Hand-over after the visit to the drive maker

They sell servo drives online to small machine builders and want a matching AC servo motor: one axis, no gearing. They plan 30,000 a year. It is a middle-priced product, so cost matters, but a failed axis costs them more than the motor.

**Performance**
- 2.4 N m continuous at 3000 rpm (0.75 kW), 7.1 N m peak, 8000 rpm maximum.
- Their drive gives 2.25 A continuous and 7.1 A peak from a 540 to 680 V DC link.
- Absolute position within one turn at power-up, within 0.1 degree.
- No holding brake; their axes are horizontal.

**Loads and surroundings**
- 500 N sideways at the middle of the shaft end and 100 N pushing it inward. Bearings to last 20,000 h at 3000 rpm.
- 40 °C air, bolted to a metal frame, no fan. Storage down to -20 °C.
- IP65, shaft and connector included.

**Must fit**
- 80 mm square flange, 70 h7 spigot 3 mm high, four M6 screws on a 90 mm circle. The machine's 70 mm bore goes right through.
- Plain shaft end 19 k6 x 40 mm with an M6 centre hole. Couplings grip the outer 25 mm.
- Their existing single cable, M17 x 1 with quick lock: three phases, earth, two unused brake contacts, 5 V and one data pair.
- The cable must leave toward the shaft, the rear or one side, chosen at installation without opening the motor.

**Room**
- 150 mm behind the flange face, cable plug not counted.
- 80 mm above the shaft axis, plug included.
- Motors stand side by side at 90 mm pitch.
- 3.5 kg at most.

**Shipping and returns**
- Each motor travels alone by parcel and must survive a 1 m drop in its carton.
- Returned motors are refurbished. Position sensor and connector must be replaceable with hand tools, without cutting or soldering a wire.

Processes and suppliers are open.

---

**What the loads come to**

The bearings' middles lie 10 and 94.5 mm behind the flange face. With 500 N at 20 mm in front of it, the front bearing carries 500 x 114.5 / 84.5 = 678 N and the rear one 178 N. At 8000 rpm (838 rad/s) everything on the rotor must stay on. Cold storage and a hot winding pull aluminium and steel apart, so no fit may depend on one temperature.

**Getting 2.4 N m out of an 80 mm frame**

1. *Neodymium magnets on the rotor's surface.* The stator is 76 mm outside, 46 mm in the bore and 42 mm long. Rated torque asks for a shear stress in the gap of 2.4 / (2π x 0.023² x 0.042) = 17 kPa, reasonable without a fan. Ferrite has about a third of the flux. It would need a stack of about 126 mm and a body of 212 mm, against the 150 allowed.

2. *Twelve teeth, ten poles, each tooth wound alone.* A one-piece stator would have to be wound through slot openings under 2 mm wide, which costs copper. Separate teeth are wound in the open and joined by dovetails. Each takes 76 turns of 0.56 mm wire, 0.63 mm at its thickest. That is 76 x 0.312 = 23.7 mm² in a 34.7 mm² window, or 68%.

3. *Four coils in series a phase, in star.* I estimate 1.1 N m per ampere, so 2.25 A gives 2.5 N m. At 7.1 A I expect about 7.3 N m, with some saturation. Both are to be tested.

4. *Two rows of magnets, 3 degrees apart.* Twelve teeth and ten poles cog every 360 / 60 = 6 degrees; half of that between the rows cancels most of it. One lamination does both rows, because its key tabs lie 1.5 degrees off a pole and the second half of the stack is turned over.

5. *A glass-fibre band over the magnets.* At 8000 rpm a 4.6 g magnet pulls outward with 0.0046 x 838² x 0.0207 = 67 N. Ten of them put 107 N of tension in a band section of 0.2 x 21 mm, about 25 MPa. The gap from band to teeth is 0.5 mm.

**Getting the heat out and keeping the stator in**

6. *Resin potting.* Copper loss is 3 x 2.25² x 2.52 ohm = 38 W cold and about 54 W hot. I estimate 90 W in all and a winding at 125 °C. The outer skin, about 0.037 m², sheds some 27 W when it is 60 K above the air, so most heat must leave through the flange. Resin carries it to the housing and holds the wires in a drop.

7. *A die-cast A380 housing in one piece with its flange.* An extruded barrel would need a separate front flange, with one more joint to seal and centre. The casting also brings the screw lugs, the bearing hub and eight gussets.

8. *A light shrink fit plus bond.* The housing grips the stator by 0.04 mm. At -20 °C this grows by about 76 x 10⁻⁵ x 40 = 0.03 mm; near 75 °C it is gone. Retaining compound and resin then carry the torque: 7.1 N m is 187 N over 10,000 mm², 0.02 MPa. Above 75 °C the growing housing also pulls on that bond; this stress has to be worked out, and the bond tested through repeated heating.

**Holding the shaft**

9. *Fixed 6204 in front, sliding 6202 behind.* For a rating of 12.7 kN, the front bearing's life is (12,700 / 678)³ = 6570 million turns, or 36,000 h at 3000 rpm. The 100 N push is only 0.15 of those 678 N, too little to shorten it. Two fixed bearings would be loaded by the housing's greater growth, so the rear one slides against a 60 N wave washer. An O-ring in its seat keeps it from creeping.

10. *One turned ring carries the shaft seal and clamps the front bearing.* The bearing's seat loosens when warm, so the ring's nose presses on the outer race. The ring stands 7.5 mm proud of the flange inside the machine's open bore and leaves 32.5 mm of shaft.

11. *Shaft of C45.* The side load bends it most under the middle of the front bearing: 500 N x 30 mm = 15 N m, or 19 MPa at 20 mm across. The 19 mm circlip groove sees 17 MPa, or 68 with a notch factor of 4; C45 bears about 250 in rotating bending.

**Position sensor and cable**

12. *A magnet on the shaft's end and a sensor on a round board.* An optical encoder with its own bearings costs more, and a glass disc is a risk in a dropped parcel. Pilot and pegs put the board within 0.13 mm of the axis without adjustment; 0.3 is allowed.

13. *A bought angled socket that swivels.* A straight one would leave 39 mm above its pad for socket, plug and cable bend. This one is 30.4 mm high and turns through 270 degrees.

14. *Plugs inside.* The phase leads end in a latching plug, which reaches the winding board through a window in the shield's bearing wall. Four thin wires plug into the encoder board; the earth lead has its own screw.

**Making 30,000 a year**

- Housing, rear shield, cover: die-cast A380, with seats and joints turned, then painted.
- Seal carrier (6061-T6), encoder hub (303 stainless): turned.
- Shaft: turned, core seat knurled, seal track hardened, seats ground.
- Laminations: stamped from 0.5 mm M400-50A with bonding varnish. Balance discs: stamped aluminium.
- Tooth caps (PPS-GF40), encoder carrier (PBT-GF30): moulded, parted on their seating faces.
- Bought: bearings, seals, magnets, wire, slot insulation, resin, socket, plugs, screws.

**Order of assembly**

1. Bond each tooth's stack; add caps, pins and liners; wind it.
2. Slide twelve teeth together round a mandrel and solder on the winding board.
3. Shrink the warm housing over the stator and pot it, flange down.
4. Press in the front bearing. Build, band and balance the rotor, and enter it from behind.
5. Fit the circlip, the rear shield and the seal carrier.
6. Drop the socket's leads through the pad's hole. The power plug is too long to turn below it, so its three contacts pass bare and are clicked in behind.
7. Fit encoder hub, carrier and board; close the cover; calibrate and test.

For service, the cover lifts at two pry notches. The encoder board comes off with three screws and a plug. The socket comes off once its four screws, the encoder plug and the earth screw are undone and its three power contacts are released with an extractor.

**Verdict on the brief**

All open points below must be settled before the motor's release, first of all the voltage that the drive's link can stand. The model has no confirmed limit for it.

| Target | Verdict |
|---|---|
| 2.4 N m continuous at 40 °C, 7.1 peak, within the drive's current | To be tested; estimated 2.5 and 7.3 |
| 8000 rpm | Missed until the drive maker confirms that the link stands 840 V. The winding's voltage would peak near 750 V with the magnets at 110 °C, above the link, so the drive must weaken the field, which is to be tested. If it trips at that speed with magnets at 20 °C, which are some 12% stronger, the motor charges the link to about 840 V. The link's parts must be rated for that; their limit has to be asked for |
| 20,000 h under 500 N and 100 N | Met by calculation, 36,000 h; grease life to be tested |
| 0.1 degree, absolute | To be tested |
| IP65 | To be tested; the casing's joints and the socket's swivel have O-rings, the shaft has a lip seal, and the bought socket is rated IP67 |
| -20 °C storage | To be tested; estimated 130 MPa at the housing's rib roots, against a yield of 160 |
| Flange, shaft end, M17 cable | Met in size: 80 square, spigot 70 x 3, four 6.6 holes on 90; shaft 19 x 40 with M6. The socket has the cable's ten contacts, but their layout has to be compared with the cable's |
| 25 mm of shaft for the coupling | Met, 32.5 |
| 150 mm behind the flange | Met: 128.5, or 134.8 with the socket facing rearward |
| 80 mm above the axis | Met: 71.2, with room for a plug up to 37 across |
| 90 mm pitch | Met by the motor, 80.8 wide. With cables leaving sideways, only 45 mm remains between a socket's mouth and the next socket, to be tested with their plug |
| 3.5 kg | Met: about 1.4 kg of steel, 0.7 of aluminium, 0.25 of copper and 0.35 of the rest make 2.7 |
| Cable directions | Met toward the rear. The swivel also reaches the shaft's direction and one side; the other side stops 20 degrees short. Toward the shaft, 67 mm remains between the socket's mouth and the flange face, to be tested with their plug, whose length and cable bend must be asked for |
| 1 m drop | To be tested |
| Replaceable sensor and connector | Met; a new sensor needs calibrating on a test stand |
| Middle price | Not costed; the cost at 30,000 a year has to be worked out before release |

Still open: the housing wall is only 1.2 mm round the shield's spigot, and 0.7 at the ramped mouth; if the drop cracks it, the spigot must be made smaller. There is no winding sensor, so the drive must work out the temperature; its maker has yet to confirm that it can. The encoder's plug is rated for 105 °C, and I expect up to 100 °C there, too close for an estimate: measure it at full load, and change to a hotter-rated plug and board socket if needed. Without power the shaft coasts, and a running axis can crush a hand. Instructions packed with each motor, which aren't in the model yet, must therefore call for a guard on the machine that stays locked, even without power, until the axis stands still.

design.py (build123d, millimetres) builds the pieces and their assembly, and ends with product, the parts list, where each made piece names the folder of its shop programs. Its other words: bodies: what moves as one, the first standing still; joins: how the copies of a body hold; joints: a tree, each at 0 in the pose drawn; holds_by: the pair that keeps a setting, or hand, or load; flexible: thin and springy; stops: copies that meet at the end of a range; cables: drawn only; order: each copy with the way it comes from, and how far; show: about six seconds of the product at work; stands: false if it is held, hung or bolted down; mounted: what a wall, door or bench holds; in_place: wound, tied or threaded where it sits; carries: the load of its use; yearly: how many are made in a year; spec: the ratings, loads, sizes and flows of such a product; drives: what moves each axis. Part 1 of 3:

FILE: design.py
"""Compact AC servo motor: 80 mm flange, 2.4 N m at 3000 rpm, one swivelling M17 socket.

Round pieces are drawn about Z, which points to the shaft end; their +Y is up.
Names that end in _Z are places along the motor, counted from the flange face.
"""

import functools
import math

from build123d import *


UP = (Align.CENTER, Align.CENTER, Align.MIN)
DOWN = (Align.CENTER, Align.CENTER, Align.MAX)

# Body outline, shared by housing, shield and cover
FRAME = 80
HALF = FRAME / 2
DRAFT = 1.5  # degrees, on cast walls
EDGE_R = 1.2  # cast edges
ROOT_R, SMALL_ROOT_R = 1.5, 0.8  # cast inside corners
LEAD_IN, LEAD_IN_L = 0.3, 0.9  # chamfer on turned edges, and its length where a seal or a bearing slides over it
RAMP, RAMP_L = 0.5, 1.2  # mouth of a bore that takes an O-ring: 0.2 wider a side than the ring's crest
BARREL_R = 39.9
RIB_FLAT, RIB_HALF, RIB_EDGE = 21.3, 25.2, 38  # the four ribs: half their flat, half their width, height of their edges
LUG_FLAT, LUG_HALF, LUG_EDGE = 26, 28.1, 38.8  # the side ribs, where they hold the shield screws
REAR_BARREL_R = 39
WIDE_HALF = 28.5  # the top rib, beside the socket
NARROW_FLAT, NARROW_HALF, NARROW_EDGE = 15.5, 19.3, 38.5  # side ribs behind the shield screws

# Housing; flange IM B5, spigot 70 h7, four M6 on a 90 circle
HOUSING_L = 88
FLANGE_T, FLANGE_CORNER, FLANGE_CORNER_R, FLANGE_BREAK = 6.5, 5, 3, 0.5
SPIGOT_D, SPIGOT_H = 70, 3
MOUNT_PCD, MOUNT_HOLE, MOUNT_SEAT_D = 90, 6.6, 11.5
SCOOP_R, SCOOP_Z, SCOOP_END_Z = 38.3, -16, -28  # the corners sink to clear the mounting screws
LUG_Z, LUG_RAMP_L, LUG_RAMP_H = -48, 8, 6
RECESS_D = 63  # seat of the seal carrier
FRONT_WALL = 4
HUB_D, HUB_Z, SHOULDER_D = 56, -19.5, 41  # the front bearing's hub, and the bore of its shoulder
GUSSET_T, SCREW_GUSSET_T, GUSSET_Z = 3, 5, -15  # four of each; the thick ones take the seal carrier's screws
ROOM_R, ROOM_FRONT_R = 37.1, 35.2  # round the front winding heads
CLOCK_W, CLOCK_Y, CLOCK_GAP, CLOCK_PLAY = 2, 35.4, 4.5, 0.25  # a rib that clocks the stator by a groove in its top cap, and how far it ends from the stack
CHANNEL_R, CHANNEL_ANGLES, CHANNEL_FRONT_D, CHANNEL_REAR_D = 34, (33, 58), 7.2, 8.7  # they core out the ribs' corners
REGISTER_D, REGISTER_Z = 77.4, -83  # takes the shield's spigot

# Rear shield, from its joint with the housing
SHIELD_L, SHIELD_LUG_T = 25, 7.5
SHIELD_RAMP, SHIELD_RAMP_L, SHIELD_RAMP_LEAN = 1.6, 4.5, 28  # where the ramp starts at its foot, its run, and how far it leans back
SHIELD_RAMP_Y, SHIELD_SEAM = 25, 0.4
SHIELD_SCREW_X, SHIELD_SCREW_Y, SHIELD_SCREW_L = 35.5, 24.3, 16
PAD_AT, PAD_L, PAD_W, PAD_H, PAD_R = 12.8, 23, 44, 0.8, 3
PANEL_FROM, PANEL_TO, PANEL_W, PANEL_H = 4, 21.5, 14.5, 0.2
STUB_AT, STUB_Y, STUB_L, STUB_W, STUB_H = 3.3, 14.5, 12, 2.2, 0.4  # two low lands on each side
PIP_AT, PIP_YS, PIP_L, PIP_W = 22.5, (-4.5, -10.5), 3, 1.5
PILOT_L, PILOT_PLAY = 4, 0.05  # both spigots
CHAMBER_R = 34.6  # on both sides of the bearing wall
POCKET_R, POCKET_ANGLES, POCKET_LEAN = 40.8, (61.5, 64), 8  # pockets core out the ribs from both joint faces
POCKET_L, POCKET_W, POCKET_DEPTH = 7, 3.2, 10.5
REAR_HUB_D, WEB_FROM, WEB_TO = 44, 13.5, 17
LAND_D, LAND_H, WEB_BORE = 60, 0.5, 28  # seat of the encoder carrier
WINDOW_W, WINDOW_FROM, LEAD_HOLE, LEAD_HOLE_L = 18, 24.5, 14.5, 10  # way for the leads; earth terminal, encoder plug and bare power contacts pass the hole
HATCH_W, HATCH_FROM = 19, 23.2  # a second window, for the power plug
BOSS_D, BOSS_FROM = 8, 9
EARTH_R, EARTH_ANGLE = 26.5, 52
CORD, GROOVE_W, GROOVE_H = 1.5, 2, 1.2  # O-rings, squeezed by a fifth

# Encoder cover
COVER_L, COVER_DRAFT, COVER_EDGE_R = 10, 1, 0.6
COVER_BOSS_D, COVER_BOSS_STEP, COVER_TOP_D, COVER_BOSS_H = 68, 1, 62, 5.5
COVER_SCREW_UPPER, COVER_SCREW_LOWER, COVER_SCREW_L = (24, 34), (20.5, -36), 16
COVER_BORE, COVER_BORE_L, COVER_WALL = 75, 4.5, 3
COVER_THREAD, COVER_DRILLED = 8, 10  # for its screws, in the shield
PRY_W, PRY_H, PRY_DEPTH, PRY_AT = 6, 1.5, 2.5, 12  # notches for a screwdriver, underneath and on the far side

# Tapped holes: size, pitch, clearance hole, depth of thread, depth drilled
M4, M4_PITCH, M4_CLEAR, M4_THREAD, M4_DRILLED = 4, 0.7, 4.5, 12, 14
M3, M3_PITCH, M3_CLEAR, M3_THREAD, M3_DRILLED = 3, 0.5, 3.4, 7, 8.5
M25, M25_PITCH, M25_CLEAR, M25_THREAD, M25_DRILLED = 2.5, 0.45, 2.7, 4.4, 5.1
M6, M6_PITCH = 6, 1
DRILL_POINT = 140

# Bearings (bore, outside, width, inner ring's outside) and what holds them
FRONT_BORE, FRONT_OD, FRONT_W, FRONT_RING = 20, 47, 14, 28.6  # 6204
REAR_BORE, REAR_OD, REAR_W, REAR_RING = 15, 35, 11, 21.4  # 6202
FRONT_BEARING_Z, REAR_BEARING_Z = -3, -89  # their front faces
BEARING_PRESS, BEARING_PLAY = 0.01, 0.02  # k5 on the shaft and M6 in the housing; G6 in the shield
CREEP_GROOVE_H = 1.25  # an O-ring in the sliding seat centres the outer ring when warm, and keeps it from creeping
SHAFT_CLIP_T, SHAFT_CLIP_GROOVE, SHAFT_CLIP_SLOT = 1.2, 19, 1.3  # DIN 471
WAVE_OD, WAVE_ID, WAVE_T, WAVE_H = 34.6, 29, 0.4, 1.7
SHIM_ID, SHIM_T = 25, 0.5

# Seal carrier and shaft seal
CARRIER_D, CARRIER_Z = 66, 7.5
CARRIER_PLAY, CARRIER_BACK_Z = 0.03, 0.3  # its pilot in the spigot
CLAMP_PLAY, CLAMP_GAP = 0.2, 0.2  # its nose clamps the bearing's outer ring, so its rim stands clear of the spigot
CLAMP_PCD, CLAMP_SCREW_L, CLAMP_SINK_D, CLAMP_SINK = 56, 10, 6.5, 3.3  # four M3, sunk in its face
SEAL_OD, SEAL_W, SEAL_LIP_ID, SEAL_LIP_T = 35, 7, 30, 1.5

# Shaft; end 19 k6 x 40 to IEC 60072, centre hole DIN 332 M6
SHAFT_D, SHAFT_L, SHAFT_CHAMFER = 19, 40, 1
CENTRE_THREAD, CENTRE_DRILLED, CENTRE_MOUTH = 16, 21, 9.6
COLLAR_D, CORE_SEAT_D, NECK_D = 26, 22, 19.2
STUB_D, STUB_END_Z = 12, -104.5  # pilot of the encoder hub
STUB_THREAD, STUB_DRILLED, STUB_MOUTH = 11, 14, 8  # M6 for its stud
CORE_PRESS = 0.04  # before the seat gets its straight knurl
KEY_W, KEY_H = 4, 1.3  # two keyways for the tabs of laminations and discs, opposite each other for balance

# Stator: twelve segments
TEETH, SHEET, SHEETS = 12, 0.5, 84
STACK, STACK_Z = SHEETS * SHEET, -29
STATOR_D, STATOR_BORE, STATOR_PRESS = 76, 46, 0.04  # a light shrink fit: 130 MPa at the ribs' roots at -20 C; when warm, the bond and the resin hold
TOOTH_W, SHOE_W, SHOE_Y, YOKE_Y, PUNCH_R = 6, 10.4, 24, 33.3, 0.3
TONGUE_AT, TONGUE_L, TONGUE_NECK, TONGUE_HEAD, TONGUE_R, TONGUE_PLAY = 36.25, 1.2, 1, 2, 0.25, 0.03  # dovetails lock the wound teeth into a ring; they catch by 0.2 a side
PEG_D, PEG_X, PEG_Y, PEG_L, PEG_PLAY = 1.6, 2.5, 34.9, 2.5, 0.1
CAP_R, CAP_W, CAP_H, CAP_SHOULDER, CAP_POST_W, CAP_DRAFT = 36.5, 15.8, 9, 6, 5, 1  # narrow enough for the next tooth's dovetail to slide past
CAP_LIP_T, CAP_LIP_H, SADDLE_H, SADDLE_R = 0.9, 6.5, 3.5, 1
PIN_D, PIN_KNURL_L, PIN_R, PIN_FROM, PIN_L = 1, 2, 35, 3.3, 8
PIN_ANGLE = 6.5  # 13 degrees apart on a tooth and 17 between teeth, so the board goes on only with its pairs of holes on the coils
KNURL_H = 0.04  # crests of pins and sleeves stand 0.04 proud, and the plastic flows between them
LINER_T, LINER_OVER, LINER_LAP = 0.2, 2.5, 4  # it wraps the coil's side, stands out of the stack, and laps over itself
COIL_INNER, COIL_OUTER = 2.9, 4.9  # depth of winding at shoe and yoke: 34.7 mm2, which 76 turns fill to 68%
WIRE_D, WRAP_D, WRAP_H = 0.63, 2.3, 1.3  # 0.56 grade 2 at its thickest
RESIN_OVER = 0.7  # it is poured this far over the pins' ends
BOARD_T, RING_OD, RING_ID, RING_HOLE = 1.6, 73.4, 48, 1.4
FILL_R, FILL_AT = 2.5, 37.2  # a notch in the board's rim over each slot lets resin in and air out
POWER_ANGLE, POWER_R, POWER_PITCH, POWER_HOLE = 195, 26.6, 4.2, 1.2  # the winding's plug
HEADER_W, HEADER_T, HEADER_H, HEADER_PIN_D, HEADER_TAIL = 13, 5, 12.8, 1, 2
SILO_W, SILO_L, SILO_KEY, SILO_PLAY, POWER_PLUG_L = 3.4, 9.6, 1, 0.1, 10.5
CRIMP_D, CRIMP_FROM, CRIMP_L = 2.2, 4, 16  # the plug's contacts, from the board
LATCH_W, LATCH_T, LATCH_GAP, LATCH_BARB, LATCH_AT = 3.4, 0.9, 1.3, 0.6, 9
POWER_LEAD_D, SIGNAL_LEAD_D = 1.6, 0.9  # 0.75 and 0.14 mm2, over their ETFE insulation
LOOP_Z, LOOP_R, LOOP_STEP = -114, 30.5, 2  # the phase leads' slack, in the encoder's chamber

# Rotor: two rows of ten magnets
POLES, ROWS, STAGGER = 10, 2, 3
CORE_FLAT, MAGNET_L, MAGNET_W, MAGNET_T, MAGNET_CROWN_R, MAGNET_PLAY = 19.3, 20.7, 11, 3, 16, 0.1
NIB_H = 0.6
VENT_D, VENT_R = 3.5, 15.3
BAND_T = 0.2
DISC_D, DISC_BORE, DISC_T = 42, 22.2, 2
PUTTY_L = 3  # as drawn; each rotor gets what it needs, up to 20 deep in a hole: 6 g mm a hole, 19 a plane
TAB_PLAY = 0.1

# Encoder
HUB_OD, HUB_L, HUB_SOCKET_L, HUB_PLAY, HUB_FLATS, HUB_FLATS_L = 19, 14.5, 5, 0.02, 17, 6
STUD_L, STUD_END_Z, STUD_KEY = 16, -111, 3  # ISO 4026, M6
TARGET_D, TARGET_T, TARGET_PLAY = 10, 2.5, 0.05  # 90 mT at the sensor, 1.3 away
HOLDER_OD, HOLDER_WALL, HOLDER_H, HOLDER_RIM, HOLDER_PILOT_L, HOLDER_PLAY = 43, 1.8, 11.5, 1.4, 2, 0.1
HOLDER_SCREW_R, HOLDER_EAR_W, HOLDER_EAR_T, HOLDER_START, HOLDER_ROOT_R = 26, 8, 2.5, 30, 0.5
HOLDER_SCREW_L, SLEEVE_D = 10, 4.8  # a brass sleeve in each ear takes the screw's force
POST_R, POST_D, POST_HOLE, POST_HOLE_L, POST_SCREW_L = 16.8, 5, 1.8, 8.6, 9.5
ENCODER_D, ENCODER_HOLE, ENCODER_PLAY = 40, 2.6, 0.5
# One peg clocks the carrier on the shield, and two set the board on the carrier: each goes on one way only, and the plays add up to 0.13 off the axis (0.3 is allowed)
DOWEL_HOLE, DOWEL_Y, DOWEL_L, DOWEL_PLAY = 2.5, 19, 1.6, 0.1
BOARD_PEG_HOLE, BOARD_PEG_R, BOARD_PEG_ANGLES, BOARD_PEG_L, BOARD_RIB_W = 2, 17.5, (60, 225), 2.2, 2.6
PLUG_W, PLUG_H, PLUG_L, PLUG_Y, PLUG_PITCH = 8.25, 4.25, 4.05, 14.5, 1.25  # JST GH, four ways

# Angled socket M17 x 1, from the middle of its underside; +X is toward its mouth
SOCKET_Z = -101
BASE_W, BASE_T, BASE_R, BASE_HOLES = 21.8, 2.3, 2.3, 17.2
TOWER_W, TOWER_H, TOWER_CORNER_R, TOWER_POCKET = 21.2, 9, 12.6, 2.6
TOWER_TAB_W, TOWER_TAB_H = 3, 3.2  # a low tab on its front
NECK_OD, NECK_H, NECK_BORE = 19.7, 10, 12
SWIVEL_D, SWIVEL_RING_D, SWIVEL_CORD, SWIVEL_PLAY = 15.6, 14, 1, 0.1
SWIVEL_FOOT_D, SWIVEL_FOOT_FROM, SWIVEL_FOOT_TO = 17, 2.5, 3.7
BASE_RING_D = 16
ELBOW_D, ELBOW_H, ELBOW_BACK, ELBOW_FRONT, ELBOW_BORE = 20, 20.4, 11.2, 17.7, 15
ELBOW_SEAM = [(-12, 31), (-7.5, 25.9), (-4.2, 25.6), (-3.1, 24.5), (-5.1, 23.7), (-3.4, 21.8), (0.2, 21.3), (11.5, 10.9)]
SEAM_GAP = 0.3
CATCH_X, CATCH_Y, CATCH_Z, CATCH_R = -1.4, 8.7, 21.1, 0.8
FLUTES = [(48, -6.8), (33, -2), (12, 1.7), (0, 4.9), (-13, 6.4)]  # angle above the side, and where each starts
FLUTE_END, FLUTE_D = 16.2, 0.5
NOSE_FROM, NOSE_TO, NOSE_D, NOSE_BORE = 12, 33.8, 15.6, 14
NOSE_COLLAR_D, NOSE_COLLARS = 18, [(20.2, 21.6), (23.4, 24)]
NOSE_THREAD_D, NOSE_THREAD_FROM, NOSE_TURNS, NOSE_SLOT, NOSE_SLOT_UP = 17, 24, 6, 3.6, 1.3
NOSE_STOP_W = 2  # a block between the collars, beside each slot, ends the quick lock's turn
INSERT_FROM, INSERT_TO, CONTACT_FROM, CONTACT_L, CONTACT_R = 13, 24, 11, 20, 4.5
POWER_PIN_D, SIGNAL_PIN_D, CONTACT_PRESS, SOCKET_PRESS = 1, 0.6, 0.01, 0.03
POWER_ANGLES, BRAKE_ANGLES, SIGNAL_ANGLES = (215, 270, 325), (175, 5), (54, 78, 102, 126)
STOP_FROM, STOP_W, STOP_R, STOP_OUT, STOP_H = 238, 9, 10.3, 11.9, 11.7
SWIVEL_RANGE = (-70, 200)
SOCKET_SCREW_L, SOCKET_HEAD_D, SOCKET_HEAD_H, SOCKET_HEAD_R, SOCKET_LOBES_D = 6, 4.5, 1.9, 0.8, 2.4

# Earth point and washers
TAG_D, TAG_T, TAG_BARREL_D, TAG_BARREL_FROM, TAG_L = 5.7, 0.75, 3.3, 4.2, 9  # ring terminal DIN 46234, M3
WASHER_OD, WASHER_ID, WASHER_T = 7, 3.2, 0.5  # ISO 7089, M3
LOCK_OD, LOCK_T, LOCK_TEETH = 6, 0.4, 6  # DIN 6797 A, M3

# Labels
FILM_T, DOT_D, DOT_Z = 0.1, 20, -17
PLATE_L, PLATE_W, PLATE_R, PLATE_Z = 56, 34, 2, -48  # on the far side

# Places that follow from the sizes
SHIELD_Z = -HOUSING_L
COVER_Z = SHIELD_Z - SHIELD_L
PAD_Y = HALF + PAD_H
STACK_MIDDLE_Z, STACK_END_Z = STACK_Z - STACK / 2, STACK_Z - STACK
RING_Z = STACK_END_Z - CAP_H
RESIN_Z = STACK_END_Z - PIN_FROM - PIN_L - RESIN_OVER
FRONT_SEAT_D, REAR_SEAT_D = FRONT_OD - BEARING_PRESS, REAR_OD + BEARING_PLAY
CORE_SEAT_Z, CORE_SEAT_END_Z = STACK_Z + DISC_T, STACK_END_Z - DISC_T - 2
KEY_FROM_Z, KEY_TO_Z = CORE_SEAT_Z + 0.2, CORE_SEAT_END_Z - 1  # middles of the keyways' round ends
FRONT_BEARING_END_Z = FRONT_BEARING_Z - FRONT_W
REAR_BEARING_END_Z = REAR_BEARING_Z - REAR_W
REAR_SEAT_L = SHIELD_Z - REAR_BEARING_END_Z + WAVE_H + SHIM_T
CREEP_Z = REAR_BEARING_Z - REAR_W / 2
CARRIER_RING_Z = CARRIER_BACK_Z - GROOVE_H  # floor of the O-ring's recess round the carrier's nose
POWER_Z = RING_Z - BOARD_T
LAND_Z = SHIELD_Z - WEB_TO - LAND_H
ENCODER_Z = LAND_Z - HOLDER_H
SLOPE = math.tan(math.radians(DRAFT))
RIB, LUG, NARROW_RIB = (RIB_FLAT, RIB_HALF, RIB_EDGE), (LUG_FLAT, LUG_HALF, LUG_EDGE), (NARROW_FLAT, NARROW_HALF, NARROW_EDGE)
WIDE_RIB = (RIB_FLAT, WIDE_HALF, HALF - (HALF - RIB_EDGE) * (WIDE_HALF - RIB_FLAT) / (RIB_HALF - RIB_FLAT))  # on the same bevel


def polar(radius, angle):
    return radius * math.cos(math.radians(angle)), radius * math.sin(math.radians(angle))


def corners(x, y):
    return [(x, y), (-x, y), (-x, -y), (x, -y)]


TOOTH_TURNS = [360 / TEETH * k for k in range(TEETH)]
POLE_TURNS = [360 / POLES * k for k in range(POLES)]
MOUNT_HOLES = corners(*polar(MOUNT_PCD / 2, 45))
CLAMP_SCREWS = [polar(CLAMP_PCD / 2, 90 * k) for k in range(4)]
SHIELD_SCREWS = corners(SHIELD_SCREW_X, SHIELD_SCREW_Y)
COVER_SCREWS = [(side * x, y) for x, y in (COVER_SCREW_UPPER, COVER_SCREW_LOWER) for side in (1, -1)]
SOCKET_SCREWS = corners(BASE_HOLES / 2, BASE_HOLES / 2)
HOLDER_SCREWS = [polar(HOLDER_SCREW_R, HOLDER_START + 120 * k) for k in range(3)]
POSTS = [polar(POST_R, HOLDER_START + 120 * k) for k in range(3)]
EARTH_SCREW = polar(EARTH_R, EARTH_ANGLE)
CAP_PINS = [polar(PIN_R, 90 + side * PIN_ANGLE) for side in (-1, 1)]
CAP_PEGS = [(side * PEG_X, PEG_Y) for side in (-1, 1)]
RING_PINS = [polar(PIN_R, turn + side * PIN_ANGLE) for turn in TOOTH_TURNS for side in (-1, 1)]
POWER_WAYS = [k * POWER_PITCH for k in (1, 0, -1)]
POWER_PADS = [polar(math.hypot(POWER_R, x), 180 - POWER_ANGLE - math.degrees(math.atan2(x, POWER_R))) for x in POWER_WAYS]  # on the board, which faces the rear
BOARD_PEGS = [polar(BOARD_PEG_R, angle) for angle in BOARD_PEG_ANGLES]
POWER_CONTACTS = [*(polar(CONTACT_R, a) for a in POWER_ANGLES), (0, 0), *(polar(CONTACT_R, a) for a in BRAKE_ANGLES)]
SIGNAL_CONTACTS = [polar(CONTACT_R, a) for a in SIGNAL_ANGLES]


# ---------------------------------------------------------------- features that several pieces share


def turned(points, rounds=()):
    """A (radius, z) outline revolved about Z; rounds: (index of a corner, its radius)."""
    with BuildPart() as part:
        with BuildSketch(Plane.XZ) as outline:
            Polygon(*points, align=None)
            for index, radius in rounds:
                fillet(outline.vertices().sort_by_distance((*points[index], 0))[0], radius)
        revolve(axis=Axis.Z)
    return part.part


def ring(outer, inner, length):
    with BuildPart() as part:
        with BuildSketch():
            Circle(outer / 2)
            Circle(inner / 2, mode=Mode.SUBTRACT)
        extrude(amount=length)
    return part.part


def tapped_hole(size, pitch, thread, drilled):
    """A blind tapped hole from z = 0 down, with its tap drill and the drill's point."""
    core = (size - pitch) / 2
    point = core / math.tan(math.radians(DRILL_POINT / 2))
    return turned([(0, 0), (size / 2, 0), (size / 2, -thread), (core, -thread), (core, -drilled), (0, -drilled - point)])


def knurled(diameter, teeth, length):
    """A round with straight teeth on it."""
    with BuildPart() as part:
        with BuildSketch():
            Polygon(*[polar(diameter / 2 + KNURL_H * (k % 2), 180 / teeth * k) for k in range(2 * teeth)], align=None)
            Circle(diameter / 2 + KNURL_H / 4)
        extrude(amount=length)
    return part.part


def rib_corners(flat, half, edge):
    """One rib on +Y, with bevelled edges and drafted flanks."""
    root = HALF / 2
    right = [(half + (edge - root) * SLOPE, root), (half, edge), (flat, HALF)]
    return right + [(-x, y) for x, y in reversed(right)]


def rib_pair(one, other, turn=0):
    """Section through two opposite ribs: top and bottom, or the sides if turned by 90."""
    with BuildSketch() as section:
        Polygon(*rib_corners(*one), *[(-x, -y) for x, y in rib_corners(*other)], align=None, rotation=turn)
        fillet(section.vertices().filter_by(lambda v: math.hypot(v.X, v.Y) > BARREL_R), EDGE_R)
    return section.sketch


def body_section(barrel_r, top, side):
    """The round barrel with its four ribs."""
    with BuildSketch() as section:
        Circle(barrel_r)
        add(rib_pair(top, RIB))
        add(rib_pair(side, side, 90))
        fillet(section.vertices().filter_by(lambda v: abs(math.hypot(v.X, v.Y) - barrel_r) < 0.01), ROOT_R)
    return section.sketch


# ---------------------------------------------------------------- housing


def flange_and_scoops():
    """The square plate and the body just behind it. The plate's back is a flat cone, for draft, with a level seat round each hole."""
    with BuildPart() as front:
        add(turned([(0, 0), (FRAME, 0), (FRAME, (FRAME - SCOOP_R) * SLOPE - FLANGE_T + 0.1), (HALF / 2, (HALF / 2 - SCOOP_R) * SLOPE - FLANGE_T + 0.1), (0, -FLANGE_T)]))
        extrude(body_section(SCOOP_R, RIB, RIB), amount=SCOOP_Z)
        fillet(front.edges().filter_by(lambda e: -FLANGE_T - 1 < e.center().Z < 1 - FLANGE_T), SMALL_ROOT_R)
        with BuildPart(mode=Mode.INTERSECT) as square:
            with BuildSketch() as outline:
                Rectangle(FRAME, FRAME)
                chamfer(outline.vertices(), FLANGE_CORNER)
                fillet(outline.vertices(), FLANGE_CORNER_R)
            extrude(amount=SCOOP_Z)
            chamfer(square.faces().sort_by(Axis.Z)[-1].edges(), FLANGE_BREAK)
        with Locations(*[(x, y, -FLANGE_T) for x, y in MOUNT_HOLES]):
            Cylinder(MOUNT_SEAT_D / 2, FLANGE_T / 2, align=UP)
    return front.part


@functools.cache
def housing_skin():
    """The housing's cast outside, solid."""
    with BuildPart() as skin:
        add(flange_and_scoops())
        # the corners swell to the barrel's radius, quickly at first
        for share in (0, 0.25, 0.5, 0.75, 1):
            with BuildSketch(Plane.XY.offset(SCOOP_Z + share * (SCOOP_END_Z - SCOOP_Z))):
                add(body_section(BARREL_R - (BARREL_R - SCOOP_R) * (1 - share) ** 2, RIB, RIB))
        loft()
        with BuildSketch(Plane.XY.offset(SCOOP_END_Z)):
            add(body_section(BARREL_R, RIB, RIB))
        extrude(amount=LUG_Z - SCOOP_END_Z)
        # screw lugs and their ramps
        with BuildSketch(Plane.XY.offset(LUG_Z)):
            add(body_section(BARREL_R, RIB, LUG))
        extrude(amount=-HOUSING_L - LUG_Z)
        for side in (1, -1):
            with BuildSketch(Plane.XY.offset(LUG_Z)):
                add(rib_pair(LUG, LUG, 90))
                with Locations((0, -side * HALF / 2)):
                    Rectangle(2 * FRAME, FRAME - 2 * LUG_RAMP_H, mode=Mode.SUBTRACT)
            extrude(amount=math.hypot(LUG_RAMP_L, LUG_RAMP_H), dir=(0, -side * LUG_RAMP_H, LUG_RAMP_L))
    return skin.part


def gusset(thickness):
    with BuildPart() as web:
        with BuildSketch(Plane.YZ.offset(HUB_D / 2 - 2)) as section:
            Polygon((-thickness / 2, GUSSET_Z), (thickness / 2, GUSSET_Z), (thickness / 2 + 0.5, 1 - FRONT_WALL), (-thickness / 2 - 0.5, 1 - FRONT_WALL), align=None)
            fillet(section.vertices().group_by(Axis.Y)[0], 1)
        extrude(amount=ROOM_R - HUB_D / 2 + 3)
    return web.part


def clock_rib(play=0):
    """On the wall above the top tooth, in the motor's coordinates; with play, its groove in a front cap."""
    with BuildPart() as rib:
        with BuildSketch(Plane.XY.offset(STACK_Z + CLOCK_GAP - 4 * play)):
            with Locations((0, CLOCK_Y - play)):
                RectangleRounded(CLOCK_W + 2 * play, 2 * CLOCK_W, CLOCK_W / 3, align=(Align.CENTER, Align.MIN))
        extrude(amount=GUSSET_Z + 1 - STACK_Z - CLOCK_GAP, taper=-DRAFT)
    return rib.part


@functools.cache
def housing_room():
    """The cast hollow round the front bearing's hub, with its gussets and the stator's key, and a channel under each corner of the ribs."""
    hub, floor = HUB_D / 2, -FRONT_WALL
    with BuildPart() as room:
        add(turned([(0, STACK_Z), (ROOM_R, STACK_Z), (ROOM_R - 0.25, STACK_Z + CAP_H + 0.5), (ROOM_FRONT_R + 0.3, GUSSET_Z - 1), (ROOM_FRONT_R, floor), (hub + 0.6, floor), (hub, HUB_Z), (0, HUB_Z)], [(4, 1.5), (5, 1.5), (6, 1)]))
        add([Rot(0, 0, 45 * k) * gusset(GUSSET_T if k % 2 else SCREW_GUSSET_T) for k in range(8)], mode=Mode.SUBTRACT)
        fillet(room.edges(Select.NEW), SMALL_ROOT_R)
        add(clock_rib(), mode=Mode.SUBTRACT)
        for angle in CHANNEL_ANGLES:
            with Locations(*corners(*polar(CHANNEL_R, angle))):
                add(turned([(0, floor + 0.3), (CHANNEL_FRONT_D / 2, floor + 0.3), (CHANNEL_REAR_D / 2, SHIELD_Z - 1), (0, SHIELD_Z - 1)], [(1, ROOT_R)]))
    return room.part


def stator_seat_outline():
    """The shield's register and the stator's seat, from the rear face in, as (radius, z)."""
    register = REGISTER_D / 2
    return [(register + RAMP, SHIELD_Z), (register, SHIELD_Z + RAMP_L), (register, REGISTER_Z), (STATOR_D / 2, REGISTER_Z + 2), (STATOR_D / 2, STACK_Z)]


def front_seat_outline():
    """The O-ring's recess, the fixed bearing's seat and its shoulder, from the flange face in, as (radius, z)."""
    seat, shoulder = FRONT_SEAT_D / 2, SHOULDER_D / 2
    return [(seat + GROOVE_W, 0), (seat + GROOVE_W, CARRIER_RING_Z), (seat + LEAD_IN, CARRIER_RING_Z), (seat, CARRIER_RING_Z - LEAD_IN_L), (seat, FRONT_BEARING_END_Z), (shoulder, FRONT_BEARING_END_Z), (shoulder, HUB_Z)]


@functools.cache
def make_housing():
    with BuildPart() as housing:
        add(housing_skin())
        add(turned([(RECESS_D / 2, 0), (SPIGOT_D / 2, 0), (SPIGOT_D / 2, SPIGOT_H - LEAD_IN), (SPIGOT_D / 2 - LEAD_IN, SPIGOT_H), (RECESS_D / 2 + LEAD_IN, SPIGOT_H), (RECESS_D / 2, SPIGOT_H - LEAD_IN)]))
        add(housing_room(), mode=Mode.SUBTRACT)
        add(turned([(0, SHIELD_Z), *stator_seat_outline(), (0, STACK_Z)]), mode=Mode.SUBTRACT)
        add(turned([(0, 0), *front_seat_outline(), (0, HUB_Z)]), mode=Mode.SUBTRACT)
        with Locations(*MOUNT_HOLES):
            Cylinder(MOUNT_HOLE / 2, FLANGE_T, align=DOWN, mode=Mode.SUBTRACT)
        with Locations(*CLAMP_SCREWS):
            add(tapped_hole(M3, M3_PITCH, M3_THREAD, M3_DRILLED), mode=Mode.SUBTRACT)
        with Locations(*[Pos(x, y, SHIELD_Z) * Rot(180, 0, 0) for x, y in SHIELD_SCREWS]):
            add(tapped_hole(M4, M4_PITCH, M4_THREAD, M4_DRILLED), mode=Mode.SUBTRACT)
    return housing.part


# ---------------------------------------------------------------- rear shield and cover


@functools.cache
def shield_skin():
    """The shield's cast outside between its two joint faces, solid."""
    with BuildPart() as skin:
        # in front it follows the housing
        extrude(body_section(BARREL_R, RIB, LUG), amount=-SHIELD_LUG_T)
        # behind the lugs, the side ribs are narrower; the top one widens over a ramp that leans back
        with BuildSketch(Plane.XY.offset(-SHIELD_LUG_T)):
            add(body_section(REAR_BARREL_R, RIB, NARROW_RIB))
        extrude(amount=SHIELD_LUG_T - SHIELD_L)
        with BuildPart():
            with BuildSketch(Plane.XZ.offset(-SHIELD_RAMP_Y)):
                foot = -SHIELD_RAMP - SHIELD_RAMP_L
                half = [(RIB_HALF - 1, 1 - SHIELD_RAMP), (WIDE_HALF + 0.5, foot), (HALF, foot), (HALF, -SHIELD_L)]
                Polygon(*half, *[(-x, z) for x, z in reversed(half)], align=None)
            extrude(amount=HALF, dir=(0, *polar(1, -SHIELD_RAMP_LEAN)))
            extrude(body_section(REAR_BARREL_R, WIDE_RIB, NARROW_RIB), amount=-SHIELD_L, mode=Mode.INTERSECT)
        ends = skin.faces().sort_by(Axis.Z)
        chamfer(ends[0].edges() + ends[-1].edges(), SHIELD_SEAM)
        # pad for the socket
        with BuildSketch(Plane((0, PAD_Y, -PAD_AT), x_dir=(1, 0, 0), z_dir=(0, 1, 0))):
            RectangleRounded(PAD_W, PAD_L, PAD_R)
        extrude(amount=-2.5 * PAD_H)
        # low panel and lands on each side
        for side in (1, -1):
            face = Plane((side * HALF, 0, 0), x_dir=(0, 0, -1), z_dir=(side, 0, 0))
            with BuildSketch(face):
                with Locations(((PANEL_FROM + PANEL_TO) / 2, -side * PANEL_W / 2)):
                    Rectangle(PANEL_TO - PANEL_FROM, PANEL_W)
            extrude(amount=PANEL_H)
            with BuildSketch(face):
                with Locations((STUB_AT, STUB_Y), (STUB_AT, -STUB_Y)):
                    SlotOverall(STUB_L, STUB_W, rotation=90)
                with Locations(*[(PIP_AT, side * y) for y in PIP_YS]):
                    SlotOverall(PIP_L, PIP_W, rotation=90)
            extrude(amount=STUB_H)
    return skin.part


def pilot(bore, inner):
    """A spigot for that bore, on z = 0, with an O-ring groove and a lead-in."""
    outer, root, land = (bore - PILOT_PLAY) / 2, bore / 2 - GROOVE_H, (PILOT_L - GROOVE_W) / 2
    return turned([(inner, 0), (outer, 0), (outer, land), (root, land), (root, land + GROOVE_W), (outer, land + GROOVE_W), (outer, PILOT_L - LEAD_IN), (outer - LEAD_IN, PILOT_L), (inner, PILOT_L)])


def shield_window(width, start):
    """A way through the bearing wall, on +Y. It is narrowest inside the wall, where the cores meet."""
    with BuildPart() as window:
        for way in (1, -1):
            with BuildSketch(Plane.XY.offset(1 - WEB_TO)) as section:
                Circle(CHAMBER_R - 0.2)
                with Locations((0, start)):
                    Rectangle(width, HALF, align=(Align.CENTER, Align.MIN), mode=Mode.INTERSECT)
                fillet(section.vertices(), 2)
            extrude(amount=way * (WEB_TO - WEB_FROM + 1), taper=-2 * DRAFT)
    return window.part


def shield_windows():
    """One for the leads, under the socket, and one through which the power plug is pushed home."""
    return [shield_window(WINDOW_W, WINDOW_FROM), Rot(0, 0, POWER_ANGLE - 90) * shield_window(HATCH_W, HATCH_FROM)]


@functools.cache
def shield_rooms():
    """The cast hollows before and behind the bearing wall, and the windows between them."""
    hub, front, back = REAR_HUB_D / 2, PILOT_L + 1, -SHIELD_L - PILOT_L - 1
    with BuildPart() as rooms:
        add(turned([(0, front), (CHAMBER_R + 0.6, front), (CHAMBER_R, -WEB_FROM), (hub + 0.5, -WEB_FROM), (hub, 0), (0, 0)], [(2, 1), (3, 1.5), (4, 1)]))
        with Locations(*[(x, y, -BOSS_FROM) for x, y in (*HOLDER_SCREWS, EARTH_SCREW)]):
            Cone(BOSS_D / 2 + 0.3, BOSS_D / 2, WEB_FROM - BOSS_FROM + 1, align=DOWN, mode=Mode.SUBTRACT)
        land = -WEB_TO - LAND_H
        add(turned([(0, back), (CHAMBER_R + 0.4, back), (CHAMBER_R, -WEB_TO), (LAND_D / 2 + LAND_H, -WEB_TO), (LAND_D / 2, land), (0, land)], [(2, 1)]))
        add(shield_windows())
    return rooms.part


def pocket_pair(angle):
    """One at each corner of the top rib, from z = 0 down, with their draft."""
    with BuildPart() as pockets:
        with BuildSketch(Plane.XY.offset(1)):
            with Locations(polar(POCKET_R, angle)):
                SlotOverall(POCKET_L, POCKET_W, rotation=angle - 90 + POCKET_LEAN)
            mirror(about=Plane.YZ)
        extrude(amount=-POCKET_DEPTH - 1, taper=2 * DRAFT)
        fillet(pockets.edges().group_by(Axis.Z)[0], SMALL_ROOT_R)
    return pockets.part


def shield_pockets():
    """Those that open to the front, in the top and bottom ribs, and those that open to the rear, in the wide rib."""
    front, rear = (pocket_pair(angle) for angle in POCKET_ANGLES)
    return [*front.solids(), *(Rot(0, 0, 180) * front).solids()], (Pos(0, 0, -SHIELD_L) * Rot(0, 180, 0) * rear).solids()


@functools.cache
def make_shield():
    seat, land = REAR_SEAT_D / 2, -WEB_TO - LAND_H
    with BuildPart() as shield:
        add(shield_skin())
        add(pilot(REGISTER_D, CHAMBER_R - 1))
        with Locations(Pos(0, 0, -SHIELD_L) * Rot(180, 0, 0)):
            add(pilot(COVER_BORE, CHAMBER_R - 1))
        add(shield_rooms(), mode=Mode.SUBTRACT)
        for pockets in shield_pockets():
            add(pockets, mode=Mode.SUBTRACT)
        # seat of the sliding bearing, and the bore that centres the encoder
        add(turned([(0, 0), (seat + LEAD_IN, 0), (seat, -LEAD_IN_L), (seat, -REAR_SEAT_L), (WEB_BORE / 2, -REAR_SEAT_L), (WEB_BORE / 2, land), (0, land)]), mode=Mode.SUBTRACT)
        with Locations((0, 0, CREEP_Z - SHIELD_Z)):
            Cylinder(REAR_OD / 2 + CREEP_GROOVE_H, GROOVE_W, mode=Mode.SUBTRACT)
        with Locations((0, DOWEL_Y, land)):
            Cylinder(DOWEL_HOLE / 2, DOWEL_L + 0.5, align=UP, mode=Mode.SUBTRACT)
        with Locations(*SHIELD_SCREWS):
            Cylinder(M4_CLEAR / 2, SHIELD_LUG_T, align=DOWN, mode=Mode.SUBTRACT)
        with Locations(*[Pos(x, y, -SHIELD_L) * Rot(180, 0, 0) for x, y in COVER_SCREWS]):
            add(tapped_hole(M4, M4_PITCH, COVER_THREAD, COVER_DRILLED), mode=Mode.SUBTRACT)
        with Locations(*[(x, y, land) for x, y in (*HOLDER_SCREWS, EARTH_SCREW)]):
            Cylinder(M3 / 2, -BOSS_FROM - land, align=UP, mode=Mode.SUBTRACT)
        on_pad = Pos(0, PAD_Y, SOCKET_Z - SHIELD_Z) * Rot(-90, 0, 0)
        with Locations(on_pad):
            Cylinder(LEAD_HOLE / 2, LEAD_HOLE_L, align=DOWN, mode=Mode.SUBTRACT)
            Cone(LEAD_HOLE / 2, LEAD_HOLE / 2 + LEAD_IN, LEAD_IN, align=DOWN, mode=Mode.SUBTRACT)
            with Locations(*SOCKET_SCREWS):
                add(tapped_hole(M25, M25_PITCH, M25_THREAD, M25_DRILLED), mode=Mode.SUBTRACT)
    return shield.part


@functools.cache
def cover_skin():
    boss, step, top = COVER_BOSS_D / 2, -COVER_L - COVER_BOSS_STEP, -COVER_L - COVER_BOSS_H
    with BuildPart() as skin:
        extrude(body_section(REAR_BARREL_R, WIDE_RIB, NARROW_RIB), amount=-COVER_L, taper=COVER_DRAFT)
        fillet(skin.faces().sort_by(Axis.Z)[0].edges(), COVER_EDGE_R)
        add(turned([(0, 1 - COVER_L), (boss + 0.1, 1 - COVER_L), (boss, step), (COVER_TOP_D / 2, top), (0, top)], [(3, EDGE_R)]))
    return skin.part


def cover_room():
    """The cover's cast hollow."""
    floor = COVER_WALL - COVER_L - COVER_BOSS_H
    rim = COVER_BORE / 2 - 0.5
    return turned([(0, 0), (rim, 0), (rim - 0.4, COVER_WALL - COVER_L), (COVER_BOSS_D / 2 - COVER_WALL, -COVER_L + 1.5), (COVER_TOP_D / 2 - 1.5, floor), (0, floor)], [(2, 1), (3, 1), (4, ROOT_R)])


def pry_notches():
    """In the cover's joint face."""
    with BuildPart() as notches:
        with BuildSketch():
            with Locations((-PRY_AT, -HALF), Pos(HALF, PRY_AT) * Rot(0, 0, 90)):
                RectangleRounded(PRY_W, 2 * PRY_DEPTH, 1)
        extrude(amount=-PRY_H, taper=2 * DRAFT)
    return notches.part


@functools.cache
def make_cover():
    bore = COVER_BORE / 2
    with BuildPart() as cover:
        add(cover_skin())
        add(cover_room(), mode=Mode.SUBTRACT)
        add(pry_notches(), mode=Mode.SUBTRACT)
        add(turned([(0, 0), (bore + RAMP, 0), (bore, -RAMP_L), (bore, -COVER_BORE_L), (0, -COVER_BORE_L)]), mode=Mode.SUBTRACT)
        with Locations(*COVER_SCREWS):
            Cylinder(M4_CLEAR / 2, COVER_L, align=DOWN, mode=Mode.SUBTRACT)
    return cover.part


def seal_carrier_outline():
    """Outside from the rear to the front, and bore from the front to the rear, as (radius, z)."""
    pilot_r, nose, floor, rim = (RECESS_D - CARRIER_PLAY) / 2, (FRONT_OD - CLAMP_PLAY) / 2, CARRIER_Z - SEAL_W, SPIGOT_H + CLAMP_GAP
    outside = [(nose - LEAD_IN, FRONT_BEARING_Z), (nose, FRONT_BEARING_Z + LEAD_IN), (nose, CARRIER_BACK_Z), (pilot_r - LEAD_IN, CARRIER_BACK_Z), (pilot_r, CARRIER_BACK_Z + 2 * LEAD_IN), (pilot_r, rim),
               (CARRIER_D / 2, rim), (CARRIER_D / 2, CARRIER_Z - LEAD_IN), (CARRIER_D / 2 - LEAD_IN, CARRIER_Z)]
    bore = [(SEAL_OD / 2 + LEAD_IN, CARRIER_Z), (SEAL_OD / 2, CARRIER_Z - LEAD_IN_L), (SEAL_OD / 2, floor), (SEAL_LIP_ID / 2, floor), (SEAL_LIP_ID / 2, floor - SEAL_LIP_T),
            (SHOULDER_D / 2, floor - SEAL_LIP_T), (SHOULDER_D / 2, FRONT_BEARING_Z)]
    return outside, bore


def make_seal_carrier():
    """It is the front bearing's cap as well."""
    outside, bore = seal_carrier_outline()
    with BuildPart() as carrier:
        add(turned(outside + bore))
        with Locations(*[(x, y, CARRIER_Z) for x, y in CLAMP_SCREWS]):
            CounterBoreHole(M3_CLEAR / 2, CLAMP_SINK_D / 2, CLAMP_SINK)
    return carrier.part


# ---------------------------------------------------------------- rotor


def shaft_steps():
    """Each diameter from the drive end back: diameter, front, rear."""
    return [(SHAFT_D, SHAFT_L, 0), (FRONT_BORE + BEARING_PRESS, 0, FRONT_BEARING_END_Z), (COLLAR_D, FRONT_BEARING_END_Z, CORE_SEAT_Z),
            (CORE_SEAT_D + CORE_PRESS, CORE_SEAT_Z, CORE_SEAT_END_Z), (NECK_D, CORE_SEAT_END_Z, REAR_BEARING_Z),
            (REAR_BORE + BEARING_PRESS, REAR_BEARING_Z, REAR_BEARING_END_Z + LEAD_IN), (STUB_D - HUB_PLAY, REAR_BEARING_END_Z + LEAD_IN, STUB_END_Z)]


def shaft_outline():
    """(radius, z) from the drive end back; each step has a lead-in on the side that faces its end of the shaft."""
    points = []
    for diameter, front, rear in shaft_steps():
        r, lead = diameter / 2, SHAFT_CHAMFER if diameter == SHAFT_D and front == SHAFT_L else LEAD_IN
        points += [(r - lead, front), (r, front - lead)] if front >= FRONT_BEARING_END_Z else [(r, front)]
        points += [(r, rear + lead), (r - lead, rear)] if rear <= CORE_SEAT_Z else [(r, rear)]
    return points


@functools.cache
def make_shaft():
    with BuildPart() as shaft:
        add(turned([(0, SHAFT_L), *shaft_outline(), (0, STUB_END_Z)]))
        # everything behind the shaft end
        with Locations((0, 0, FRONT_BEARING_Z)):
            add(ring(COLLAR_D, SHAFT_CLIP_GROOVE, SHAFT_CLIP_SLOT), mode=Mode.SUBTRACT)
        for side in (1, -1):
            with BuildSketch(Plane((0, side * (CORE_SEAT_D / 2 - KEY_H), 0), x_dir=(0, 0, 1), z_dir=(0, side, 0))):
                with Locations(((KEY_FROM_Z + KEY_TO_Z) / 2, 0)):
                    SlotCenterToCenter(KEY_FROM_Z - KEY_TO_Z, KEY_W)
            extrude(amount=COLLAR_D / 2, mode=Mode.SUBTRACT)
        for end, thread, drilled, mouth in ((Pos(0, 0, SHAFT_L), CENTRE_THREAD, CENTRE_DRILLED, CENTRE_MOUTH), (Pos(0, 0, STUB_END_Z) * Rot(180, 0, 0), STUB_THREAD, STUB_DRILLED, STUB_MOUTH)):
            with Locations(end):
                add(tapped_hole(M6, M6_PITCH, thread, drilled), mode=Mode.SUBTRACT)
                Cone(0, mouth / 2, mouth / 2 / math.tan(math.radians(30)), align=DOWN, mode=Mode.SUBTRACT)
    return shaft.part


def rotor_lamination_face():
    """Ten flats for the magnets with a nib between each two; the poles lie half the stagger off the key tabs."""
    with BuildSketch() as sheet:
        Circle(math.hypot(CORE_FLAT + NIB_H, MAGNET_W / 2))
        with PolarLocations(CORE_FLAT, POLES, 90 + STAGGER / 2):
            Rectangle(MAGNET_T, MAGNET_W + 2 * MAGNET_PLAY, align=(Align.MIN, Align.CENTER), mode=Mode.SUBTRACT)
        with PolarLocations(VENT_R, POLES, 90 + STAGGER / 2):
            Circle(VENT_D / 2, mode=Mode.SUBTRACT)
        add(keyed_bore(CORE_SEAT_D), mode=Mode.SUBTRACT)
    return sheet.sketch


def keyed_bore(diameter):
    with BuildSketch() as bore:
        Circle(diameter / 2)
        with PolarLocations(CORE_SEAT_D / 2 - KEY_H + 0.3, 2, 90):
            Rectangle(KEY_W, KEY_W - TAB_PLAY, align=(Align.MIN, Align.CENTER), mode=Mode.SUBTRACT)
        fillet(bore.vertices().filter_by(lambda v: abs(v.Y) > 1), PUNCH_R)
    return bore.sketch


def make_rotor_lamination():
    with BuildPart() as lamination:
        extrude(rotor_lamination_face(), amount=SHEET)
    return lamination.part


def make_balance_disc():
    """Its tabs keep its holes in line with those of the core, which take the balancing putty."""
    with BuildPart() as disc:
        with BuildSketch():
            Circle(DISC_D / 2)
            add(keyed_bore(DISC_BORE), mode=Mode.SUBTRACT)
            with PolarLocations(VENT_R, POLES, 90 + STAGGER / 2):
                Circle(VENT_D / 2, mode=Mode.SUBTRACT)
        extrude(amount=DISC_T)
    return disc.part


def make_balancing_putty():
    """Flush with its disc at z = 0."""
    with BuildPart() as putty:
        Cylinder(VENT_D / 2, PUTTY_L, align=DOWN)
    return putty.part


def make_magnet():
    """Loaf-shaped, flat side on y = 0."""
    with BuildPart() as magnet:
        with BuildSketch():
            with Locations((0, MAGNET_T - MAGNET_CROWN_R)):
                Circle(MAGNET_CROWN_R)
            Rectangle(MAGNET_W, MAGNET_T + 1, align=(Align.CENTER, Align.MIN), mode=Mode.INTERSECT)
        extrude(amount=MAGNET_L)
    return magnet.part


def make_magnet_band():
    return ring(2 * (CORE_FLAT + MAGNET_T + BAND_T), 2 * (CORE_FLAT + MAGNET_T), STACK)

# ---------------------------------------------------------------- stator; each tooth points along +Y


def dovetail(play):
    """It points along -Y, from a foot that lies behind the joint at y = 0."""
    with BuildSketch() as tongue:
        half = [(TONGUE_HEAD / 2 + play, -TONGUE_L - play), (TONGUE_NECK / 2 + play, 0), (TONGUE_HEAD / 2 + TONGUE_R, 0), (TONGUE_HEAD / 2 + TONGUE_R, TONGUE_R)]
        Polygon(*half, *[(-x, y) for x, y in reversed(half)], align=None)
        fillet(tongue.vertices().filter_by(lambda v: abs(v.X) < TONGUE_HEAD / 2 + TONGUE_R / 2), TONGUE_R)
    return tongue.sketch


def make_stator_lamination():
    edge = 180 / TEETH
    slot = YOKE_Y * math.tan(math.radians(edge))
    with BuildPart() as lamination:
        with BuildSketch() as sheet:
            half = [(SHOE_W / 2, SHOE_Y / 2), (SHOE_W / 2, SHOE_Y), (TOOTH_W / 2, SHOE_Y), (TOOTH_W / 2, YOKE_Y), (slot, YOKE_Y), polar(STATOR_D, 90 - edge)]
            Polygon(*half, *[(-x, y) for x, y in reversed(half)], align=None)
            Circle((STATOR_D + STATOR_PRESS) / 2, mode=Mode.INTERSECT)
            Circle(STATOR_BORE / 2, mode=Mode.SUBTRACT)
            fillet(sheet.vertices().filter_by(lambda v: abs(v.X) < SHOE_W / 2 + 0.01), PUNCH_R)
            with Locations(Rot(0, 0, 90 - edge) * Pos(TONGUE_AT, 0)):
                add(dovetail(0))
            with Locations(Rot(0, 0, 90 + edge) * Pos(TONGUE_AT, 0)):
                add(dovetail(TONGUE_PLAY), mode=Mode.SUBTRACT)
            with Locations(*CAP_PEGS):
                Circle(PEG_D / 2, mode=Mode.SUBTRACT)
        extrude(amount=SHEET)
    return lamination.part


@functools.cache
def make_tooth_cap():
    """Lies on the stack's end at z = 0, on two pegs: a saddle for the wire between a lip and a wall that holds two pins and the board."""
    with BuildPart() as cap:
        with BuildSketch(Plane.XZ.offset(-YOKE_Y - 0.5)) as saddle:
            Trapezoid(TOOTH_W, SADDLE_H, 90 - CAP_DRAFT, align=(Align.CENTER, Align.MIN))
            fillet(saddle.vertices().group_by(Axis.Y)[-1], SADDLE_R)
        extrude(amount=YOKE_Y - SHOE_Y + 1)
        with BuildSketch():
            with Locations((0, SHOE_Y - CAP_LIP_T / 2)):
                Rectangle(SHOE_W, CAP_LIP_T)
        extrude(amount=CAP_LIP_H, taper=CAP_DRAFT * 0.55)
        with BuildPart():
            with BuildSketch():
                Circle(CAP_R)
                with Locations((0, YOKE_Y)):
                    Rectangle(CAP_W, CAP_R, align=(Align.CENTER, Align.MIN), mode=Mode.INTERSECT)
            extrude(amount=CAP_H, taper=CAP_DRAFT)
            with BuildSketch(Plane.XZ):
                Polygon((CAP_POST_W / 2 + 0.1, CAP_SHOULDER), (CAP_W, CAP_SHOULDER), (CAP_W, CAP_H), (CAP_POST_W / 2, CAP_H), align=None)
                mirror(about=Plane.YZ)
            extrude(amount=-HALF, mode=Mode.SUBTRACT)
        with Locations((0, 0, -STACK_Z)):
            add(clock_rib(CLOCK_PLAY), mode=Mode.SUBTRACT)
        with Locations(*CAP_PEGS):
            Cone((PEG_D - PEG_PLAY) / 2 - 0.05, (PEG_D - PEG_PLAY) / 2, PEG_L, align=DOWN)
        with Locations(*[(x, y, PIN_FROM) for x, y in CAP_PINS]):
            Cylinder(PIN_D / 2, CAP_SHOULDER, align=UP, mode=Mode.SUBTRACT)
    return cap.part


def coil_side(out):
    """Section through the winding on the tooth's +X side; out: how far the outline stands off the wire."""
    flank, shoe, yoke = TOOTH_W / 2 + LINER_T, SHOE_Y + LINER_T, YOKE_Y - LINER_T
    lean = (COIL_OUTER - COIL_INNER) / (yoke - shoe)
    face = flank + 0.02 + out * math.hypot(1, lean)
    with BuildSketch() as section:
        Polygon((flank - out, shoe - out), (face + COIL_INNER - lean * out, shoe - out), (face + COIL_OUTER + lean * out, yoke + out), (flank - out, yoke + out), align=None)
        fillet(section.vertices().group_by(Axis.X)[0], LINER_T + out)
    return section.sketch


@functools.cache
def wrapped_side():
    """The liner's outside, solid, about the middle of the stack."""
    with BuildPart() as side:
        with BuildSketch():
            add(coil_side(2 * LINER_T))
            with Locations((TOOTH_W, YOKE_Y)):
                Rectangle(TOOTH_W, LINER_LAP, align=(Align.MIN, Align.MAX), mode=Mode.INTERSECT)
            add(coil_side(LINER_T))
        extrude(amount=STACK / 2 + LINER_OVER, both=True)
    return side.part


@functools.cache
def make_slot_liner():
    """Wound over as an open channel. Then its flaps are folded over the coil, the yoke's over the shoe's, so that paper lies all round the wire, and two layers between phases."""
    with BuildPart() as liner:
        add(wrapped_side())
        extrude(coil_side(0), amount=STACK, both=True, mode=Mode.SUBTRACT)
    return liner.part


def coil_body():
    """The winding's outside, about the middle of the stack: it deepens toward the yoke, as the slot widens."""
    with BuildPart() as body:
        for y, depth in ((SHOE_Y + LINER_T, COIL_INNER), (YOKE_Y - LINER_T, COIL_OUTER)):
            with BuildSketch(Plane.XZ.offset(-y)):
                RectangleRounded(TOOTH_W + 2 * (LINER_T + depth), STACK + 2 * (SADDLE_H + depth), SADDLE_R + depth)
        loft(ruled=True)
    return body.part


def wire_ends():
    """Both are wrapped round their pins, on the rear cap's shoulder."""
    with BuildPart() as ends:
        with Locations(*[(x, y, -STACK / 2 - CAP_SHOULDER) for x, y in CAP_PINS]):
            Cylinder(WRAP_D / 2, WRAP_H, align=DOWN)
            with Locations((0, -WRAP_D / 2, -WRAP_H / 2)):
                Cylinder(WIRE_D / 2, WRAP_D, rotation=(90, 0, 0))
    return ends.part


@functools.cache
def make_coil():
    with BuildPart() as coil:
        add(coil_body())
        with BuildSketch(Plane.XZ):
            RectangleRounded(TOOTH_W + 2 * LINER_T, STACK + 2 * SADDLE_H, SADDLE_R)
        extrude(amount=-CAP_R, mode=Mode.SUBTRACT)
        # the first turns round off against the liners' folds
        for side in (1, -1):
            with Locations(Rot(0, 90 - 90 * side, 0)):
                add(make_slot_liner(), mode=Mode.SUBTRACT)
        add(wire_ends())
        with Locations(*[(x, y, -STACK / 2 - CAP_SHOULDER) for x, y in CAP_PINS]):
            Cylinder(PIN_D / 2, WRAP_H, align=DOWN, mode=Mode.SUBTRACT)
    return coil.part


def make_terminal_pin():
    with BuildPart() as pin:
        add(turned([(0, 0), (PIN_D / 2 - 0.15, 0), (PIN_D / 2, 0.3), (PIN_D / 2, PIN_L - 0.3), (PIN_D / 2 - 0.15, PIN_L), (0, PIN_L)]))
        with Locations((0, 0, 0.5)):
            add(knurled(PIN_D, 8, PIN_KNURL_L))
    return pin.part


def slot_room():
    """The slot beside the top tooth, out to the bore's opening, through the stack."""
    edge = 180 / TEETH
    half = [(SHOE_W / 2, SHOE_Y - 4), (SHOE_W / 2, SHOE_Y), (TOOTH_W / 2 + 1, SHOE_Y), (TOOTH_W / 2 + 1, YOKE_Y), (YOKE_Y * math.tan(math.radians(edge)), YOKE_Y)]
    other = [polar(math.hypot(x, y), 180 - 2 * edge - math.degrees(math.atan2(y, x))) for x, y in half[-2::-1]]
    with BuildPart() as room:
        with BuildSketch(Plane.XY.offset(STACK_END_Z)):
            Polygon(*reversed(half + other), align=None)
        extrude(amount=STACK, dir=(0, 0, 1))
    return room.part


def make_resin():
    """Poured under vacuum with the flange down. The mandrel fills the stator's bore, seals on the hub's turned end, which keeps the bearing's seat clean, and is drawn out to the rear."""
    with BuildPart() as resin:
        with Locations((0, 0, STACK_Z)):
            Cylinder(HALF, -STACK_Z, align=UP)
        add(housing_room(), mode=Mode.INTERSECT)
        add(turned([(0, RESIN_Z), *stator_seat_outline()[2:4], (STATOR_D / 2, STACK_END_Z), (0, STACK_END_Z)]))
        with PolarLocations(0, TEETH):
            add(slot_room())
        Cylinder(STATOR_BORE / 2, -SHIELD_Z, align=DOWN, mode=Mode.SUBTRACT)
        with PolarLocations(0, TEETH):
            with Locations((0, 0, STACK_MIDDLE_Z)):
                add([wrapped_side(), Rot(0, 180, 0) * wrapped_side()], mode=Mode.SUBTRACT)
                add(coil_body(), mode=Mode.SUBTRACT)
                add(wire_ends(), mode=Mode.SUBTRACT)
            with Locations((0, 0, STACK_Z), Pos(0, 0, STACK_END_Z) * Rot(0, 180, 0)):
                add(make_tooth_cap(), mode=Mode.SUBTRACT)
        with Locations(Pos(0, 0, RING_Z) * Rot(0, 180, 0)):
            add(make_winding_board(), mode=Mode.SUBTRACT)
        with Locations(*[(x, y, RESIN_Z + RESIN_OVER) for x, y in RING_PINS]):
            Cylinder(PIN_D / 2, PIN_L, align=UP, mode=Mode.SUBTRACT)
        with Locations(Rot(0, 0, POWER_ANGLE - 90) * Pos(0, POWER_R, POWER_Z) * Rot(0, 180, 0)):
            add(make_power_header(), mode=Mode.SUBTRACT)
            with Locations(*[(x, 0) for x in POWER_WAYS]):
                add(make_header_pin(), mode=Mode.SUBTRACT)
    return resin.part.solids().sort_by(SortBy.VOLUME)[-1]


def make_winding_board():
    with BuildPart() as board:
        add(ring(RING_OD, RING_ID, BOARD_T))
        with PolarLocations(FILL_AT, TEETH, 180 / TEETH):
            Hole(FILL_R)
        with Locations(*RING_PINS):
            Hole(RING_HOLE / 2)
        with Locations(*POWER_PADS):
            Hole(POWER_HOLE / 2)
    return board.part


def silos(play):
    """Section through the plug's three towers; two bevels on the first are its key."""
    with BuildSketch() as section:
        with Locations(*[(x, 0) for x in POWER_WAYS]):
            Rectangle(SILO_W + play, SILO_W + play)
        chamfer(section.vertices().filter_by(lambda v: v.X > POWER_PITCH / 2 and v.Y < 0), SILO_KEY)
    return section.sketch


def make_power_header():
    """On the winding board at z = 0, mouth up, catch toward +Y."""
    with BuildPart() as header:
        Box(HEADER_W, HEADER_T, HEADER_H, align=UP)
        with BuildSketch(Plane.XY.offset(HEADER_H)):
            add(silos(SILO_PLAY))
        extrude(amount=-SILO_L - 0.4, mode=Mode.SUBTRACT)
        with Locations(*[(x, 0) for x in POWER_WAYS]):
            Hole((HEADER_PIN_D - CONTACT_PRESS) / 2)
        with BuildSketch(Plane.YZ):
            side, tip = HEADER_T / 2, HEADER_T / 2 + LATCH_GAP - 0.1
            Polygon((side, LATCH_AT), (tip, LATCH_AT), (tip, LATCH_AT + 0.5), (side, LATCH_AT + 3), align=None)
        extrude(amount=LATCH_W / 2, both=True)
    return header.part


def make_header_pin():
    """On the board's face at z = 0, with its tail through the board."""
    r = HEADER_PIN_D / 2
    return turned([(0, -HEADER_TAIL), (r, -HEADER_TAIL), (r, SILO_L - r), (r / 2, SILO_L), (0, SILO_L)])


def make_plug_contact():
    return ring(CRIMP_D, HEADER_PIN_D, CRIMP_L)
